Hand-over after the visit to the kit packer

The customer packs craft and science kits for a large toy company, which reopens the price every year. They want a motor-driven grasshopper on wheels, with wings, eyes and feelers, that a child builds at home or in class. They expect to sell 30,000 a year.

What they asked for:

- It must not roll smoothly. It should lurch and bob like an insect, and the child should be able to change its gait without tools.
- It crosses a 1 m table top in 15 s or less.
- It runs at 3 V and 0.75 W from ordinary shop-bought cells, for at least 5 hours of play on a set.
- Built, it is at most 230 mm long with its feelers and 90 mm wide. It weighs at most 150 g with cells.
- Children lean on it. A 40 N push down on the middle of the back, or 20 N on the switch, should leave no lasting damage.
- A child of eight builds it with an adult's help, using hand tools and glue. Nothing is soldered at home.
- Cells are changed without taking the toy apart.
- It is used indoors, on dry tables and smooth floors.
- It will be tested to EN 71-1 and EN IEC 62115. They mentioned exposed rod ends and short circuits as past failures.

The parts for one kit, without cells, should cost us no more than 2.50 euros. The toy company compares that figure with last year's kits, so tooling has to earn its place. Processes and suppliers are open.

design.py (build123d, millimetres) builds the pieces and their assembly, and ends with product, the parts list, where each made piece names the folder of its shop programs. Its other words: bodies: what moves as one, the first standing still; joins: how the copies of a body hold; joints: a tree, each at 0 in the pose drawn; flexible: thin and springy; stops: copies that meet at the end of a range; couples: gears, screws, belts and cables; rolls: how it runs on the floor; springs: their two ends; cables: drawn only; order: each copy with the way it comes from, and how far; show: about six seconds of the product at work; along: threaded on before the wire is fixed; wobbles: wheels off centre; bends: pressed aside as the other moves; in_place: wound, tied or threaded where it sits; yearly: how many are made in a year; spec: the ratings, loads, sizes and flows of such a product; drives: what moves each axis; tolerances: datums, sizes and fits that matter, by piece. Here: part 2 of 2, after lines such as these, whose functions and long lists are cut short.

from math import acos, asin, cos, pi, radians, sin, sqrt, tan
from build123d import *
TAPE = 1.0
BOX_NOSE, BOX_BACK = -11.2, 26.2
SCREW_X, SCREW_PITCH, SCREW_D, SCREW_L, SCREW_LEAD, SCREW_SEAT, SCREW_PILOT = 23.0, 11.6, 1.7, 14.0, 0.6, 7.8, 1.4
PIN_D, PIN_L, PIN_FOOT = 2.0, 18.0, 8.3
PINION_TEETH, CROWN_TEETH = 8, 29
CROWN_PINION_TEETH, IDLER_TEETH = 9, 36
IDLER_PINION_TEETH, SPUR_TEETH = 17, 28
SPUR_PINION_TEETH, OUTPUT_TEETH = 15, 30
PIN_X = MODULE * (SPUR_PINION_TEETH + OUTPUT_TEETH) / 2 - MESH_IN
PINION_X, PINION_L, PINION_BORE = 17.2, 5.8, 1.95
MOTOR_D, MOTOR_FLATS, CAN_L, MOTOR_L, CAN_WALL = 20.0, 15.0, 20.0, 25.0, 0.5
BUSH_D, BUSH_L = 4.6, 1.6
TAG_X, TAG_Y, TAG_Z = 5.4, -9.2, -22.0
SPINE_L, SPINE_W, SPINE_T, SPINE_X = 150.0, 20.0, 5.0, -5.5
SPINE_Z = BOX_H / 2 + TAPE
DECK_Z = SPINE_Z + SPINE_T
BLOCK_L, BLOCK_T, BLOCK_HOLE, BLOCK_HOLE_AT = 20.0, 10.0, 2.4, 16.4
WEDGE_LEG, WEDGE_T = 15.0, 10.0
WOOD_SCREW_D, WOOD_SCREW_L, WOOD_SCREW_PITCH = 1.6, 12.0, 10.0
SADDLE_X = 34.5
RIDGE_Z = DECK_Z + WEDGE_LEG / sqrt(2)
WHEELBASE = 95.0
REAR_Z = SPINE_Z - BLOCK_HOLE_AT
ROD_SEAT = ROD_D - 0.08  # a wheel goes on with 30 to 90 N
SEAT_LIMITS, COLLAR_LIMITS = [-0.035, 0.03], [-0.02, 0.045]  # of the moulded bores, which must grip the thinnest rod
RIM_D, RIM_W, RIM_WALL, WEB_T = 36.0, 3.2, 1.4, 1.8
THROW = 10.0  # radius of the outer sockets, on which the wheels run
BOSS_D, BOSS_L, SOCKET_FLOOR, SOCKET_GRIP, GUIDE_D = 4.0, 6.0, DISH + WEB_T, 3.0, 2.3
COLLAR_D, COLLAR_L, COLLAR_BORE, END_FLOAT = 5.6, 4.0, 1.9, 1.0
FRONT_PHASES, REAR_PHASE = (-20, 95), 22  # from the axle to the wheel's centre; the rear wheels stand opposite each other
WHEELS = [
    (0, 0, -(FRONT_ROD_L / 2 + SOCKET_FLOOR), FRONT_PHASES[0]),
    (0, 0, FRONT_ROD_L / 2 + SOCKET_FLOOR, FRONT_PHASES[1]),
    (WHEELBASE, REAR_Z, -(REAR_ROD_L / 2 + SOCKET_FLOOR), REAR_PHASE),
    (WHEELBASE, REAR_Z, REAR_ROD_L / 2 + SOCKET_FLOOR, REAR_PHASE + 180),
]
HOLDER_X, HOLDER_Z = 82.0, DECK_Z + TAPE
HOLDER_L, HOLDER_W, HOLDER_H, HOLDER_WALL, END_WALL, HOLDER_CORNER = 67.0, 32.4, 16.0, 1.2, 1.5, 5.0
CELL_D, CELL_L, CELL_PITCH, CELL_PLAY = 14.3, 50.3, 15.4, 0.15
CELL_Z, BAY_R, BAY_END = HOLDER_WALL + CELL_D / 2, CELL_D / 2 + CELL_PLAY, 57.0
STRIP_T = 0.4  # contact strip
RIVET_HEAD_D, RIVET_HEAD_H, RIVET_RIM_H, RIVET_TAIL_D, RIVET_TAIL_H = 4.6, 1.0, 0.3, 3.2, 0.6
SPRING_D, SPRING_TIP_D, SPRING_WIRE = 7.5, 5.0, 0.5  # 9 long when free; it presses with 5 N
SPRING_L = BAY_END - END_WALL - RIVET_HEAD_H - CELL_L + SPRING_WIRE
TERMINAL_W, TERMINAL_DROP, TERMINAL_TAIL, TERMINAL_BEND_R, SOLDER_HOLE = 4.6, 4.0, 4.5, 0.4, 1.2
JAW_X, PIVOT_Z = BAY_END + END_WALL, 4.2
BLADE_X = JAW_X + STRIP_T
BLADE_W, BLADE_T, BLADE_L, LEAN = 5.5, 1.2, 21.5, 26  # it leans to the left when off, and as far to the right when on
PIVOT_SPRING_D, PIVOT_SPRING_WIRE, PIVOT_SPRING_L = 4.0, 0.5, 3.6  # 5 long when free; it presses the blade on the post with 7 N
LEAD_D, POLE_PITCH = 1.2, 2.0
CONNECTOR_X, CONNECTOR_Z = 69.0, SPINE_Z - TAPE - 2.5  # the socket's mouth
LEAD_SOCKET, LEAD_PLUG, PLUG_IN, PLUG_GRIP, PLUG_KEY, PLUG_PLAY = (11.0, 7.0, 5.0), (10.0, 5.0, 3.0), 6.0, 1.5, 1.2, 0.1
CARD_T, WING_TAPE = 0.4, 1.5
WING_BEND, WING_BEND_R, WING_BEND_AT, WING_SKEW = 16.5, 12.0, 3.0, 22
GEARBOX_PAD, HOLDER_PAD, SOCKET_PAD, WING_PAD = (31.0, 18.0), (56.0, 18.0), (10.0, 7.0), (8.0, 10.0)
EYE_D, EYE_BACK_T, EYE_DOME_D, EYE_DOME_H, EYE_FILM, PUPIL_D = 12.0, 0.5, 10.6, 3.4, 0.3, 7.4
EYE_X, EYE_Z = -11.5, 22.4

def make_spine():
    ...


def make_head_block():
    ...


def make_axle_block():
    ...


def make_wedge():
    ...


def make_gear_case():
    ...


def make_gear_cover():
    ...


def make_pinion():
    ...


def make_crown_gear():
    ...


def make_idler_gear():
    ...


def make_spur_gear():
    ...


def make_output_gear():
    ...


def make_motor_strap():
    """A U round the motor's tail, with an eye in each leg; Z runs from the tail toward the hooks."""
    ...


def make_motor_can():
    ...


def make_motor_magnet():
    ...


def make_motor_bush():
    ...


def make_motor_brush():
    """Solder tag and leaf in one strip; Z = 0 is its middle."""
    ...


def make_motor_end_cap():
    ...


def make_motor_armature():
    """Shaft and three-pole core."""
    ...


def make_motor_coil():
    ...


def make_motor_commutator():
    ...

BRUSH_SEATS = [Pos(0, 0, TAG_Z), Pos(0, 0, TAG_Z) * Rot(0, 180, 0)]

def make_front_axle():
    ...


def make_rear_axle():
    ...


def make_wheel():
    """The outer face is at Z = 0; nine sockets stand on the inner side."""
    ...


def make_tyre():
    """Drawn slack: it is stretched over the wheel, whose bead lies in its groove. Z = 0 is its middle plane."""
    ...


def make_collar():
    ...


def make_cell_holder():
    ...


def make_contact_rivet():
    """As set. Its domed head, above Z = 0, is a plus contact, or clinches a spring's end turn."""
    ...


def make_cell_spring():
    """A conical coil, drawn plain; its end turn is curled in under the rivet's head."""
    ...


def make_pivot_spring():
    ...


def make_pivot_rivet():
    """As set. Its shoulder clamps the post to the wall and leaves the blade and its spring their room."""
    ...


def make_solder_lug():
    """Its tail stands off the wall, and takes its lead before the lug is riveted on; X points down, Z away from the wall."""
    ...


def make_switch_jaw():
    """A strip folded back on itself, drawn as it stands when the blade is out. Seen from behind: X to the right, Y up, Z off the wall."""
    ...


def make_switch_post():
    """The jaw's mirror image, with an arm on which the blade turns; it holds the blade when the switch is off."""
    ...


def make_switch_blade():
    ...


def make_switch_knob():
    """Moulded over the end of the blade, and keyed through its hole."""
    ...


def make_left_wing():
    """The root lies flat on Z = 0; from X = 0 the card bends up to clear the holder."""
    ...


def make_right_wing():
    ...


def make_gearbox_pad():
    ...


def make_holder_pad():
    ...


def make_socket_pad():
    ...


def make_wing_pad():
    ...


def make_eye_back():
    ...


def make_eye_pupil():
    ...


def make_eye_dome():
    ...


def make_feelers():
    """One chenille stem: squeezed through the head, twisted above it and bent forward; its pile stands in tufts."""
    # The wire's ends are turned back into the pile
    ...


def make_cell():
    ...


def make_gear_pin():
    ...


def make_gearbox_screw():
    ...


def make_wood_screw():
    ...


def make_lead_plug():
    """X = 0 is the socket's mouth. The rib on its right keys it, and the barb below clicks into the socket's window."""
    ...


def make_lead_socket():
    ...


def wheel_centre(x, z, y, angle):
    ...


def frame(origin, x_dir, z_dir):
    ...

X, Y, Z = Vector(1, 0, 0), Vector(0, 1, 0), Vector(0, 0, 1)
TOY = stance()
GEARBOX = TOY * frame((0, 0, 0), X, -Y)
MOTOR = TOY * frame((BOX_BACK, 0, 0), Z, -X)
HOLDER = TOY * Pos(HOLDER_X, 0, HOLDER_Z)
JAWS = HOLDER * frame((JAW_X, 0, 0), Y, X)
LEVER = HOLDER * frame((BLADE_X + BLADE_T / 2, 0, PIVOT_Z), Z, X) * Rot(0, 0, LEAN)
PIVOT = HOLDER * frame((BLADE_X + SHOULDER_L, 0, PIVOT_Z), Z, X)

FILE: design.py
CONNECTOR = TOY * Pos(CONNECTOR_X, 0, CONNECTOR_Z)
WHEEL_SEATS = [TOY * frame(wheel_centre(*w) + Y * (RIM_W / 2 if w[2] > 0 else -RIM_W / 2), wheel_centre(*w) - Vector(w[0], wheel_centre(*w).Y, w[1]), Y * w[2]) for w in WHEELS]
SLOPES = [TOY * frame((SADDLE_X, 0, RIDGE_Z), X, Z + Y * side) for side in (-1, 1)]
EYES = [TOY * frame((EYE_X, side * SPINE_W / 2, EYE_Z), Z, Y * side) for side in (-1, 1)]
# Inner faces of the end walls: right cell's plus, left cell's minus, left cell's plus, right cell's minus
CONTACTS = [HOLDER * frame((x, side * CELL_PITCH / 2, CELL_Z), Z, X * way) for x, side, way in ((END_WALL, 1, 1), (END_WALL, -1, 1), (BAY_END, -1, -1), (BAY_END, 1, -1))]


def at(x, y, z, base=TOY):
    return [round(v, 4) for v in (base * Pos(x, y, z)).position]


def way(x, y, z, base=TOY):
    return [round(v, 6) for v in ((base * Pos(x, y, z)).position - base.position).normalized()]


if __name__ == "__main__":
    wedge, wheel, tyre, collar, cell, rivet, spring = make_wedge(), make_wheel(), make_tyre(), make_collar(), make_cell(), make_contact_rivet(), make_cell_spring()
    magnet, bush, brush, coil = make_motor_magnet(), make_motor_bush(), make_motor_brush(), make_motor_coil()
    gearbox_screw, wood_screw, wing_pad, lug = make_gearbox_screw(), make_wood_screw(), make_wing_pad(), make_solder_lug()
    eye_back, eye_pupil, eye_dome = make_eye_back(), make_eye_pupil(), make_eye_dome()
    head_z = DECK_Z + BLOCK_T / 2
    assembly = Compound(children=[
        TOY * Pos(SPINE_X, 0, SPINE_Z) * make_spine(),  # Spine-1
        TOY * frame((SPINE_X + BLOCK_L, 0, head_z), -X, Z) * make_head_block(),  # Head block-1
        TOY * frame((WHEELBASE, 0, SPINE_Z), -Z, X) * make_axle_block(),  # Axle block-1
        *[TOY * Pos(WHEELBASE, side * WOOD_SCREW_PITCH / 2, DECK_Z) * wood_screw for side in (-1, 1)],  # Wood screw
        *[TOY * frame((SPINE_X, y, DECK_Z + BLOCK_T), -X, -Y) * wedge for y in (0, WEDGE_T)],  # Wedge
        TOY * frame((SADDLE_X, 0, RIDGE_Z), -Y - Z, X) * wedge,  # Wedge-3
        TOY * Pos(SPINE_X + GEARBOX_PAD[0] / 2, 0, SPINE_Z - TAPE) * make_gearbox_pad(),  # Gearbox pad-1
        GEARBOX * Rot(180, 0, 0) * make_gear_case(),  # Gear case-1
        GEARBOX * make_gear_cover(),  # Gear cover-1
        *[GEARBOX * Pos(SCREW_X, side * SCREW_PITCH / 2, SCREW_SEAT) * Rot(0, 0, 45) * gearbox_screw for side in (-1, 1)],  # Gearbox screw
        GEARBOX * Pos(PIN_X, 0, -PIN_FOOT) * make_gear_pin(),  # Gear pin-1
        GEARBOX * Pos(PIN_X, 0) * make_crown_gear(),  # Crown gear-1
        GEARBOX * Rot(0, 0, 180) * make_idler_gear(),  # Idler gear-1
        GEARBOX * Pos(PIN_X, 0) * make_spur_gear(),  # Spur gear-1
        GEARBOX * make_output_gear(),  # Output gear-1
        MOTOR * Pos(0, 0, BOX_BACK - PINION_X - PINION_L) * Rot(0, 0, 180 / PINION_TEETH) * make_pinion(),  # Pinion-1
        MOTOR * make_motor_can(),  # Motor can-1
        MOTOR * make_motor_end_cap(),  # Motor end cap-1
        *[MOTOR * Rot(0, 0, angle) * magnet for angle in (0, 180)],  # Motor magnet
        *[MOTOR * Pos(0, 0, z) * bush for z in (0, 1.2 - MOTOR_L - BUSH_L)],  # Motor bush
        *[MOTOR * seat * brush for seat in BRUSH_SEATS],  # Motor brush
        MOTOR * make_motor_armature(),  # Motor armature-1
        *[MOTOR * Rot(0, 0, angle) * coil for angle in (0, 120, 240)],  # Motor coil
        MOTOR * Rot(0, 0, 30) * make_motor_commutator(),  # Motor commutator-1
        MOTOR * Pos(0, 0, -MOTOR_L) * Rot(0, 0, 90) * make_motor_strap(),  # Motor strap-1
        GEARBOX * make_front_axle(),  # Front axle-1
        TOY * frame((WHEELBASE, 0, REAR_Z), X, -Y) * Rot(0, 0, REAR_PHASE) * make_rear_axle(),  # Rear axle-1
        *[TOY * frame((WHEELBASE, side * (SPINE_W + END_FLOAT) / 2, REAR_Z), X, Y * side) * collar for side in (-1, 1)],  # Collar
        *[seat * wheel for seat in WHEEL_SEATS],  # Wheel
        *[seat * Pos(0, 0, -RIM_W / 2) * tyre for seat in WHEEL_SEATS],  # Tyre
        TOY * Pos(HOLDER_X + BAY_END - HOLDER_PAD[0] / 2, 0, DECK_Z) * make_holder_pad(),  # Holder pad-1
        HOLDER * make_cell_holder(),  # Cell holder-1
        *[seat * rivet for seat in CONTACTS],  # Contact rivet
        *[seat * Pos(0, 0, -SPRING_WIRE) * spring for seat in CONTACTS[1::2]],  # Cell spring
        *[seat * Pos(0, 0, RIVET_HEAD_H + CELL_L) * Rot(180, 0, 0) * cell for seat in CONTACTS[0::2]],  # Cell
        *[HOLDER * frame((0, side * CELL_PITCH / 2, CELL_Z), -Z, -X) * lug for side in (1, -1)],  # Solder lug
        JAWS * make_switch_jaw(),  # Switch jaw-1
        JAWS * make_switch_post(),  # Switch post-1
        PIVOT * make_pivot_rivet(),  # Pivot rivet-1
        PIVOT * Pos(0, 0, -PIVOT_SPRING_L) * make_pivot_spring(),  # Pivot spring-1
        LEVER * make_switch_blade(),  # Switch blade-1
        LEVER * make_switch_knob(),  # Switch knob-1
        TOY * Pos(CONNECTOR_X + LEAD_SOCKET[0] / 2, 0, SPINE_Z - TAPE) * make_socket_pad(),  # Socket pad-1
        CONNECTOR * make_lead_socket(),  # Lead socket-1
        CONNECTOR * make_lead_plug(),  # Lead plug-1
        *[slope * Pos(0.5 + WING_PAD[0] / 2, side * (WEDGE_LEG - 0.5 - WING_PAD[1] / 2)) * wing_pad for slope, side in zip(SLOPES, (-1, 1))],  # Wing pad
        SLOPES[0] * Pos(WING_BEND_AT, 0, WING_TAPE) * Rot(0, 0, WING_SKEW) * make_left_wing(),  # Left wing-1
        SLOPES[1] * Pos(WING_BEND_AT, 0, WING_TAPE) * Rot(0, 0, -WING_SKEW) * make_right_wing(),  # Right wing-1
        *[eye * eye_back for eye in EYES],  # Eye back
        *[eye * Pos(EYE_FILM + 0.1 + (PUPIL_D - EYE_DOME_D) / 2, 0, EYE_BACK_T) * eye_pupil for eye in EYES],  # Eye pupil
        *[eye * Pos(0, 0, EYE_BACK_T) * eye_dome for eye in EYES],  # Eye dome
        TOY * Pos(SPINE_X + BLOCK_L - BLOCK_HOLE_AT, 0, head_z) * make_feelers(),  # Feelers-1
    ])


def made(folder, material, finish, **more):
    return {"folder": folder, "material": material, "finish": finish, **more}


def bought(name, material, finish, grams, **more):
    return {"bought": name, "material": material, "finish": finish, "grams": grams, **more}


def put(copies, x, y, z, travel):
    return {"put": copies, "from": way(x, y, z), "travel": travel}


def swing_in(cell, x, y, z, angle, *moves):
    """A cell slides in from behind, under the wings, and its rear end is then pressed down."""
    path = [[round(Vector(move).length * v, 3) for v in way(*move)] for move in moves]
    return {"put": [cell], "turn": {"at": at(x, y, z, HOLDER), "axis": way(0, -1, 0), "angle": angle}, "path": path}


def hinge(name, x, z, axis, **more):
    return {"name": name, "type": "hinge", "on": "frame", "moves": name, "at": at(x, 0, z), "axis": way(*axis), **more}


def lead(finish, points):
    return {"d": LEAD_D, "finish": finish, "through": [["frame", at(*place), way(*heading)] for place, heading in points]}


GEARMOTOR_NAME = "TT gearmotor 48:1, 3 V 0.25 A, 120 rpm, hollow shaft for a 2 mm axle, with leads"
HOLDER_NAME = "battery holder 2 x AA with knife switch, 3 V 1 A, with leads"
EYE_NAME = "self-adhesive wiggle eye 12"
GEARBOX_PARTS = ["Gear case-1", "Gear cover-1", "Gearbox screw-1", "Gearbox screw-2", "Gear pin-1", "Crown gear-1", "Idler gear-1", "Spur gear-1", "Output gear-1", "Pinion-1", "Motor strap-1"]
MOTOR_FIXED = ["Motor can-1", "Motor end cap-1", "Motor magnet-1", "Motor magnet-2", "Motor bush-1", "Motor bush-2", "Motor brush-1", "Motor brush-2"]
MOTOR_ROTOR = ["Motor armature-1", "Motor coil-1", "Motor coil-2", "Motor coil-3", "Motor commutator-1"]
HOLDER_PARTS = ["Cell holder-1", *[f"Contact rivet-{n}" for n in (1, 2, 3, 4)], "Cell spring-1", "Cell spring-2", "Solder lug-1", "Solder lug-2",
                "Switch jaw-1", "Switch post-1", "Pivot rivet-1", "Pivot spring-1", "Switch blade-1", "Switch knob-1"]
GEARBOX_YELLOW, GEAR_WHITE, BLACK = "#f0c40c plastic", "#f2efe6 plastic", "#17171a plastic"
TAG_AT, LEAD_END_Z = BOX_BACK - TAG_Z, TAG_X
LUG_END_X, LUG_END_Z = HOLDER_X - TERMINAL_TAIL, HOLDER_Z + CELL_Z - TERMINAL_DROP - STRIP_T / 2
SOCKET_TAIL, PLUG_TAIL, POLE_Y = CONNECTOR_X + LEAD_SOCKET[0], CONNECTOR_X + PLUG_IN - LEAD_PLUG[0], POLE_PITCH / 2

product = {
    "name": "Electric grasshopper kit",
    "yearly": 30000,
    "pieces": {
        "Spine": made("spine", "pine", "pine"),
        "Head block": made("head_block", "pine", "pine"),
        "Axle block": made("axle_block", "pine", "pine"),
        "Wedge": made("wedge", "pine", "pine"),
        "Front axle": made("front_axle", "steel C45", "nickel steel"),
        "Rear axle": made("rear_axle", "steel C45", "nickel steel"),
        "Wheel": made("wheel", "PP", "#f0dc08 plastic"),
        "Tyre": made("tyre", "rubber NR", "black rubber"),
        "Collar": made("collar", "LDPE", "#f0601c plastic"),
        "Left wing": made("left_wing", "card", "#e8ba10 card", flexible=True),
        "Right wing": made("right_wing", "card", "#e8ba10 card", flexible=True),
        # The pads are double-sided foam tape
        "Gearbox pad": made("gearbox_pad", "foam", "white foam"),
        "Holder pad": made("holder_pad", "foam", "white foam"),
        "Socket pad": made("socket_pad", "foam", "white foam"),
        "Wing pad": made("wing_pad", "foam", "white foam"),
        "Eye back": {"bought": EYE_NAME, "material": "PET", "finish": "white plastic"},
        "Eye pupil": {"bought": EYE_NAME, "material": "PET", "finish": "black plastic"},
        "Eye dome": {"bought": EYE_NAME, "material": "PET", "finish": "clear"},
        "Feelers": {"bought": "chenille stem 6 x 305", "material": "felt", "finish": "#ecdf10 felt", "grams": 0.9, "flexible": True},
        "Gear case": bought(GEARMOTOR_NAME, "ABS", GEARBOX_YELLOW, 3.3),
        "Gear cover": bought(GEARMOTOR_NAME, "ABS", GEARBOX_YELLOW, 3.1),
        "Gearbox screw": bought(GEARMOTOR_NAME, "cold-heading steel C10C", "blackened steel", 0.3,
                                threads=[{"male": True, "d": SCREW_D, "pitch": -SCREW_LEAD, "from": [0, 0, 0], "to": [0, 0, -SCREW_L]}]),
        "Gear pin": bought(GEARMOTOR_NAME, "steel C45", "steel", 0.45),
        "Pinion": bought(GEARMOTOR_NAME, "acetal (POM)", GEAR_WHITE, 0.1),
        "Crown gear": bought(GEARMOTOR_NAME, "acetal (POM)", GEAR_WHITE, 0.5),
        "Idler gear": bought(GEARMOTOR_NAME, "acetal (POM)", GEAR_WHITE, 0.75),
        "Spur gear": bought(GEARMOTOR_NAME, "acetal (POM)", GEAR_WHITE, 0.5),
        "Output gear": bought(GEARMOTOR_NAME, "acetal (POM)", GEAR_WHITE, 1.4),
        "Motor strap": bought(GEARMOTOR_NAME, "PP", "clear", 0.4, flexible=True),
        "Motor can": bought(GEARMOTOR_NAME, "steel DC01", "zinc steel", 5.2),
        "Motor end cap": bought(GEARMOTOR_NAME, "PA6", "#2b2220 plastic", 0.9),
        "Motor magnet": bought(GEARMOTOR_NAME, "ferrite", "dark grey", 1.9),
        "Motor bush": bought(GEARMOTOR_NAME, "sintered bronze", "bronze", 0.15),
        "Motor brush": bought(GEARMOTOR_NAME, "copper", "copper", 0.07),
        "Motor armature": bought(GEARMOTOR_NAME, "electrical steel M400-50A", "steel", 4.2),
        "Motor coil": bought(GEARMOTOR_NAME, "copper", "copper", 0.7),
        "Motor commutator": bought(GEARMOTOR_NAME, "copper", "copper", 0.3),
        "Cell holder": bought(HOLDER_NAME, "ABS", BLACK, 7.0),
        "Contact rivet": bought(HOLDER_NAME, "brass C260", "nickel", 0.2),
        "Cell spring": bought(HOLDER_NAME, "spring steel", "nickel", 0.15, flexible=True),
        "Solder lug": bought(HOLDER_NAME, "brass C260", "tin", 0.15),
        "Switch jaw": bought(HOLDER_NAME, "phosphor bronze", "nickel", 0.3, flexible=True),
        "Switch post": bought(HOLDER_NAME, "phosphor bronze", "nickel", 0.4, flexible=True),
        "Pivot rivet": bought(HOLDER_NAME, "brass C260", "nickel", 0.4),
        "Pivot spring": bought(HOLDER_NAME, "stainless steel 304", "stainless steel", 0.08),
        "Switch blade": bought(HOLDER_NAME, "brass C260", "nickel", 1.2),
        "Switch knob": bought(HOLDER_NAME, "ABS", BLACK, 0.15),
        # Their crimped contacts are left out
        "Lead socket": bought("keyed 2-pole wire-to-wire connector, 2 mm pitch, 2 A: socket", "PA6", "white plastic", 0.4),
        "Lead plug": bought("keyed 2-pole wire-to-wire connector, 2 mm pitch, 2 A: plug", "PA6", "white plastic", 0.3),
        "Cell": {"bought": "CELL AA", "finish": "#202024 paint", "grams": 23},
        "Wood screw": {"bought": "WOOD 1.6x12"},
    },
    # All nine sockets of a wheel are held to the same limits
    "tolerances": {
        "Wheel": {"features": [{"at": [-THROW, 0, -SOCKET_FLOOR - SOCKET_GRIP / 2], "d": ROD_SEAT, "size": SEAT_LIMITS}]},
        "Collar": {"features": [{"at": [0, 0, COLLAR_L / 2], "d": COLLAR_BORE, "size": COLLAR_LIMITS}]},
    },
    "bodies": {
        "frame": ["Spine-1"],
        "front axle": ["Output gear-1", "Front axle-1", "Wheel-1", "Wheel-2", "Tyre-1", "Tyre-2"],
        "rear axle": ["Rear axle-1", "Collar-1", "Collar-2", "Wheel-3", "Wheel-4", "Tyre-3", "Tyre-4"],
        "spur gear": ["Spur gear-1"],
        "idler gear": ["Idler gear-1"],
        "crown gear": ["Crown gear-1"],
        "rotor": [*MOTOR_ROTOR, "Pinion-1"],
        "switch": ["Switch blade-1", "Switch knob-1"],
    },
    "joins": [
        # Wood is glued to wood; at the pads and the eyes, "glue" is the tape's own adhesive
        *[[piece, "Spine-1", "glue"] for piece in ("Head block-1", "Axle block-1", "Wedge-1", "Wedge-2", "Wedge-3", "Gearbox pad-1", "Holder pad-1", "Socket pad-1")],
        *[[f"Wedge-{n}", "Head block-1", "glue"] for n in (1, 2)],
        *[[half, "Gearbox pad-1", "glue"] for half in ("Gear case-1", "Gear cover-1")],
        ["Front axle-1", "Output gear-1", "press"],
        *[[f"Wheel-{n}", axle, "press"] for n, axle in ((1, "Front axle-1"), (2, "Front axle-1"), (3, "Rear axle-1"), (4, "Rear axle-1"))],
        *[[f"Tyre-{n}", f"Wheel-{n}", "press"] for n in (1, 2, 3, 4)],  # stretched over the rim's bead
        *[[f"Collar-{n}", "Rear axle-1", "press"] for n in (1, 2)],
        ["Cell holder-1", "Holder pad-1", "glue"],
        ["Lead socket-1", "Socket pad-1", "glue"],
        ["Lead plug-1", "Lead socket-1", "snap"],
        *[[f"Cell-{n}", "Cell holder-1", "snap"] for n in (1, 2)],
        *[[f"Wing pad-{n}", piece, "glue"] for n, wing in ((1, "Left wing-1"), (2, "Right wing-1")) for piece in ("Wedge-3", wing)],
        *[[f"Eye back-{n}", f"Wedge-{n}", "glue"] for n in (1, 2)],
        ["Feelers-1", "Head block-1", "press"],  # the pile is squeezed in the hole, and the loop is twisted shut above the head
    ],
    "joints": [
        hinge("front axle", 0, 0, (0, -1, 0)),
        hinge("rear axle", WHEELBASE, REAR_Z, (0, -1, 0)),
        hinge("spur gear", PIN_X, 0, (0, -1, 0)),
        hinge("idler gear", 0, 0, (0, -1, 0)),
        hinge("crown gear", PIN_X, 0, (0, -1, 0)),
        hinge("rotor", BOX_BACK, 0, (-1, 0, 0)),
        # Off at 0, where the post's pip holds the blade; on at the other end, where the jaw's does
        hinge("switch", HOLDER_X + BLADE_X + BLADE_T / 2, HOLDER_Z + PIVOT_Z, (-1, 0, 0), range=[0, 2 * LEAN], holds_by=["Switch post-1", "Switch blade-1"]),
    ],
    "stops": [{"joint": "switch", "at": angle, "between": ["Switch blade-1", "Cell holder-1"]} for angle in (0, 2 * LEAN)],
    "springs": [{"copy": "Pivot spring-1", "from": ["frame", at(0, 0, 0, PIVOT)], "to": ["switch", at(0, 0, -PIVOT_SPRING_L, PIVOT)]}],
    "bends": [["Switch jaw-1", "Switch blade-1"], ["Switch post-1", "Switch blade-1"]],
    "couples": [
        {"follows": "spur gear", "drive": "front axle", "ratio": -OUTPUT_TEETH / SPUR_PINION_TEETH, "between": ["Spur gear-1", "Output gear-1"]},
        {"follows": "idler gear", "drive": "spur gear", "ratio": -SPUR_TEETH / IDLER_PINION_TEETH, "between": ["Idler gear-1", "Spur gear-1"]},
        {"follows": "crown gear", "drive": "idler gear", "ratio": -IDLER_TEETH / CROWN_PINION_TEETH, "between": ["Crown gear-1", "Idler gear-1"]},
        {"follows": "rotor", "drive": "crown gear", "ratio": -CROWN_TEETH / PINION_TEETH, "between": ["Pinion-1", "Crown gear-1"]},
    ],
    # 1.4 mN m stalled and 0.4 rated at the motor, times 47.8, at 65% efficiency; 120 rpm
    "drives": [{"joint": "front axle", "by": ["Motor can-1", "Motor armature-1"], "rated": 0.012, "peak": 0.043, "speed": 720}],
    # On the wheels' outer sockets, as here, the front tyres scrub and the toy waddles at 0.085 m/s; with the rear wheels on the inner ones it makes 0.2.
    "rolls": {"along": [-1, 0, 0], "wheels": [["front axle", "Tyre-1"], ["front axle", "Tyre-2"], ["rear axle", "Tyre-3"], ["rear axle", "Tyre-4"]], "driven_by": "front axle", "wobbles": True},
    # One rail: 3 V from two AA cells in series, 0.25 A running and 0.5 A stalled, on 26 AWG leads and a 2 A connector.
    # Right cell's plus, rivet 1, lug 1, red lead, socket, plug, upper brush, armature, lower brush, plug, socket, black lead, lug 2, spring 1, left cell,
    # rivet 3, post, blade, jaw, rivet 4, spring 2, right cell's minus. The knife switch is the stop: when it is off, the lugs and leads are dead.
    # There is no driver, brake or sensor. Holder and gearmotor come with their leads on, so nothing is soldered on the toy
    "cables": [
        lead("red plastic", [
            ((LUG_END_X, CELL_PITCH / 2, LUG_END_Z), (-1, 0, 0)), ((72.5, 10.3, 20), (-0.8, 0.7, -0.8)), ((71, 11.8, 14.5), (0, 0, -1)),
            ((76, 10, 9), (1, -0.2, -0.1)), ((81, 9, CONNECTOR_Z), (1, -0.1, 0)), ((85, 5, CONNECTOR_Z), (0, -1, 0)), ((SOCKET_TAIL, POLE_Y, CONNECTOR_Z), (-1, 0, 0))]),
        lead("black plastic", [
            ((LUG_END_X, -CELL_PITCH / 2, LUG_END_Z), (-1, 0, 0)), ((71, -2, 21.5), (-0.4, 1, 0)), ((68.5, 7.5, 20.5), (-0.1, 1, -0.3)), ((68.5, 12, 14.5), (0.2, 0, -1)),
            ((75, 12, 8.5), (1, 0, -0.1)), ((81, 11, CONNECTOR_Z), (1, -0.1, 0)), ((87, 5, CONNECTOR_Z), (0, -1, 0)), ((SOCKET_TAIL, -POLE_Y, CONNECTOR_Z), (-1, 0, 0))]),
        lead("red plastic", [
            ((PLUG_TAIL, POLE_Y, CONNECTOR_Z), (-1, 0, 0)), ((57, -2.5, 10.3), (-0.8, -1, 0)), ((51, -8, 9.8), (-0.8, -0.5, -0.4)), ((TAG_AT, TAG_Y, LEAD_END_Z), (0, 0, -1))]),
        lead("black plastic", [
            ((PLUG_TAIL, -POLE_Y, CONNECTOR_Z), (-1, 0, 0)), ((58, -2.5, 4), (-0.4, -0.2, -1)), ((54.5, -6, -5.5), (-0.7, -0.7, -0.5)), ((TAG_AT, TAG_Y, -LEAD_END_Z), (-1, -0.3, 0.3))]),
    ],
    "order": [
        # The maker presses the front axle in up to its flange; all the rest goes together by hand
        {"group": "gearmotor", "steps": [{"put": GEARBOX_PARTS + MOTOR_FIXED + MOTOR_ROTOR}, put(["Front axle-1"], 0, 1, 0, 60)]},
        *[{"group": f"wheel {n}", "steps": [{"put": [f"Wheel-{n}"]}, put([f"Tyre-{n}"], 0, side, 0, 10)]} for n, side in ((1, -1), (2, 1), (3, -1), (4, 1))],
        {"put": ["Spine-1"]},
        put(["Axle block-1"], 0, 0, -1, 10),
        put(["Wood screw-1", "Wood screw-2"], 0, 0, 1, 20),
        put(["Head block-1", "Wedge-3"], 0, 0, 1, 10),
        put(["Wedge-1"], -1, 0, 0, 10),
        put(["Wedge-2"], -1, 0, 0, 10),
        put(["Gearbox pad-1"], 0, 0, -1, 10),
        put(["@gearmotor"], 0, 0, -1, 20),
        put(["Holder pad-1"], 0, 0, 1, 10),
        put(HOLDER_PARTS, 0, 0, 1, 20),
        put(["Socket pad-1"], 0, 0, -1, 10),
        put(["Lead socket-1"], 0, 0, -1, 10),
        {"put": ["Lead plug-1"], "path": [[(PLUG_IN + 1) * v for v in way(-1, 0, 0)], [20 * v for v in way(0, 0, -1)]]},
        put(["Rear axle-1"], 0, -1, 0, 50),
        # Each collar is pushed up to an offcut of the wings' card, which leaves the end float
        put(["Collar-1"], 0, -1, 0, 30),
        put(["Collar-2"], 0, 1, 0, 30),
        *[put([f"@wheel {n}"], 0, side, 0, 15) for n, side in ((1, -1), (2, 1), (3, -1), (4, 1))],
        {"put": ["Feelers-1"], "in_place": "threaded"},
        *[put([f"Eye {part}-{n}" for part in ("back", "pupil", "dome")], 0, side, 0, 8) for n, side in ((1, -1), (2, 1))],
        *[put([piece], 0, side, 1, 20) for piece, side in (("Wing pad-1", -1), ("Wing pad-2", 1), ("Left wing-1", -1), ("Right wing-1", 1))],
        swing_in("Cell-2", END_WALL + SPRING_L - SPRING_WIRE, -CELL_PITCH / 2, CELL_Z - SPRING_TIP_D / 2, 24, (2, 6.5, 9), (60, 0, 24)),
        swing_in("Cell-1", END_WALL + RIVET_HEAD_H, CELL_PITCH / 2, CELL_Z + RIVET_HEAD_D / 2, 20, (60, 0, 24)),
    ],
    "show": [
        {"move": {"switch": 2 * LEAN}, "seconds": 0.8},
        {"move": {"front axle": 1080}, "seconds": 4.4, "steady": True},
        {"move": {"switch": 0}, "seconds": 0.8},
    ],
    "spec": {"grams": 120, "volts": 3, "watts": 0.75, "loads": [
        {"joint": "switch", "newtons": 20},
        {"on": "Switch knob-1", "newtons": 20, "way": way(1, 0, 0)},
        {"on": "Spine-1", "newtons": 40, "way": [0, 0, -1], "at": at(WHEELBASE / 2, 0, DECK_Z)}]},
}
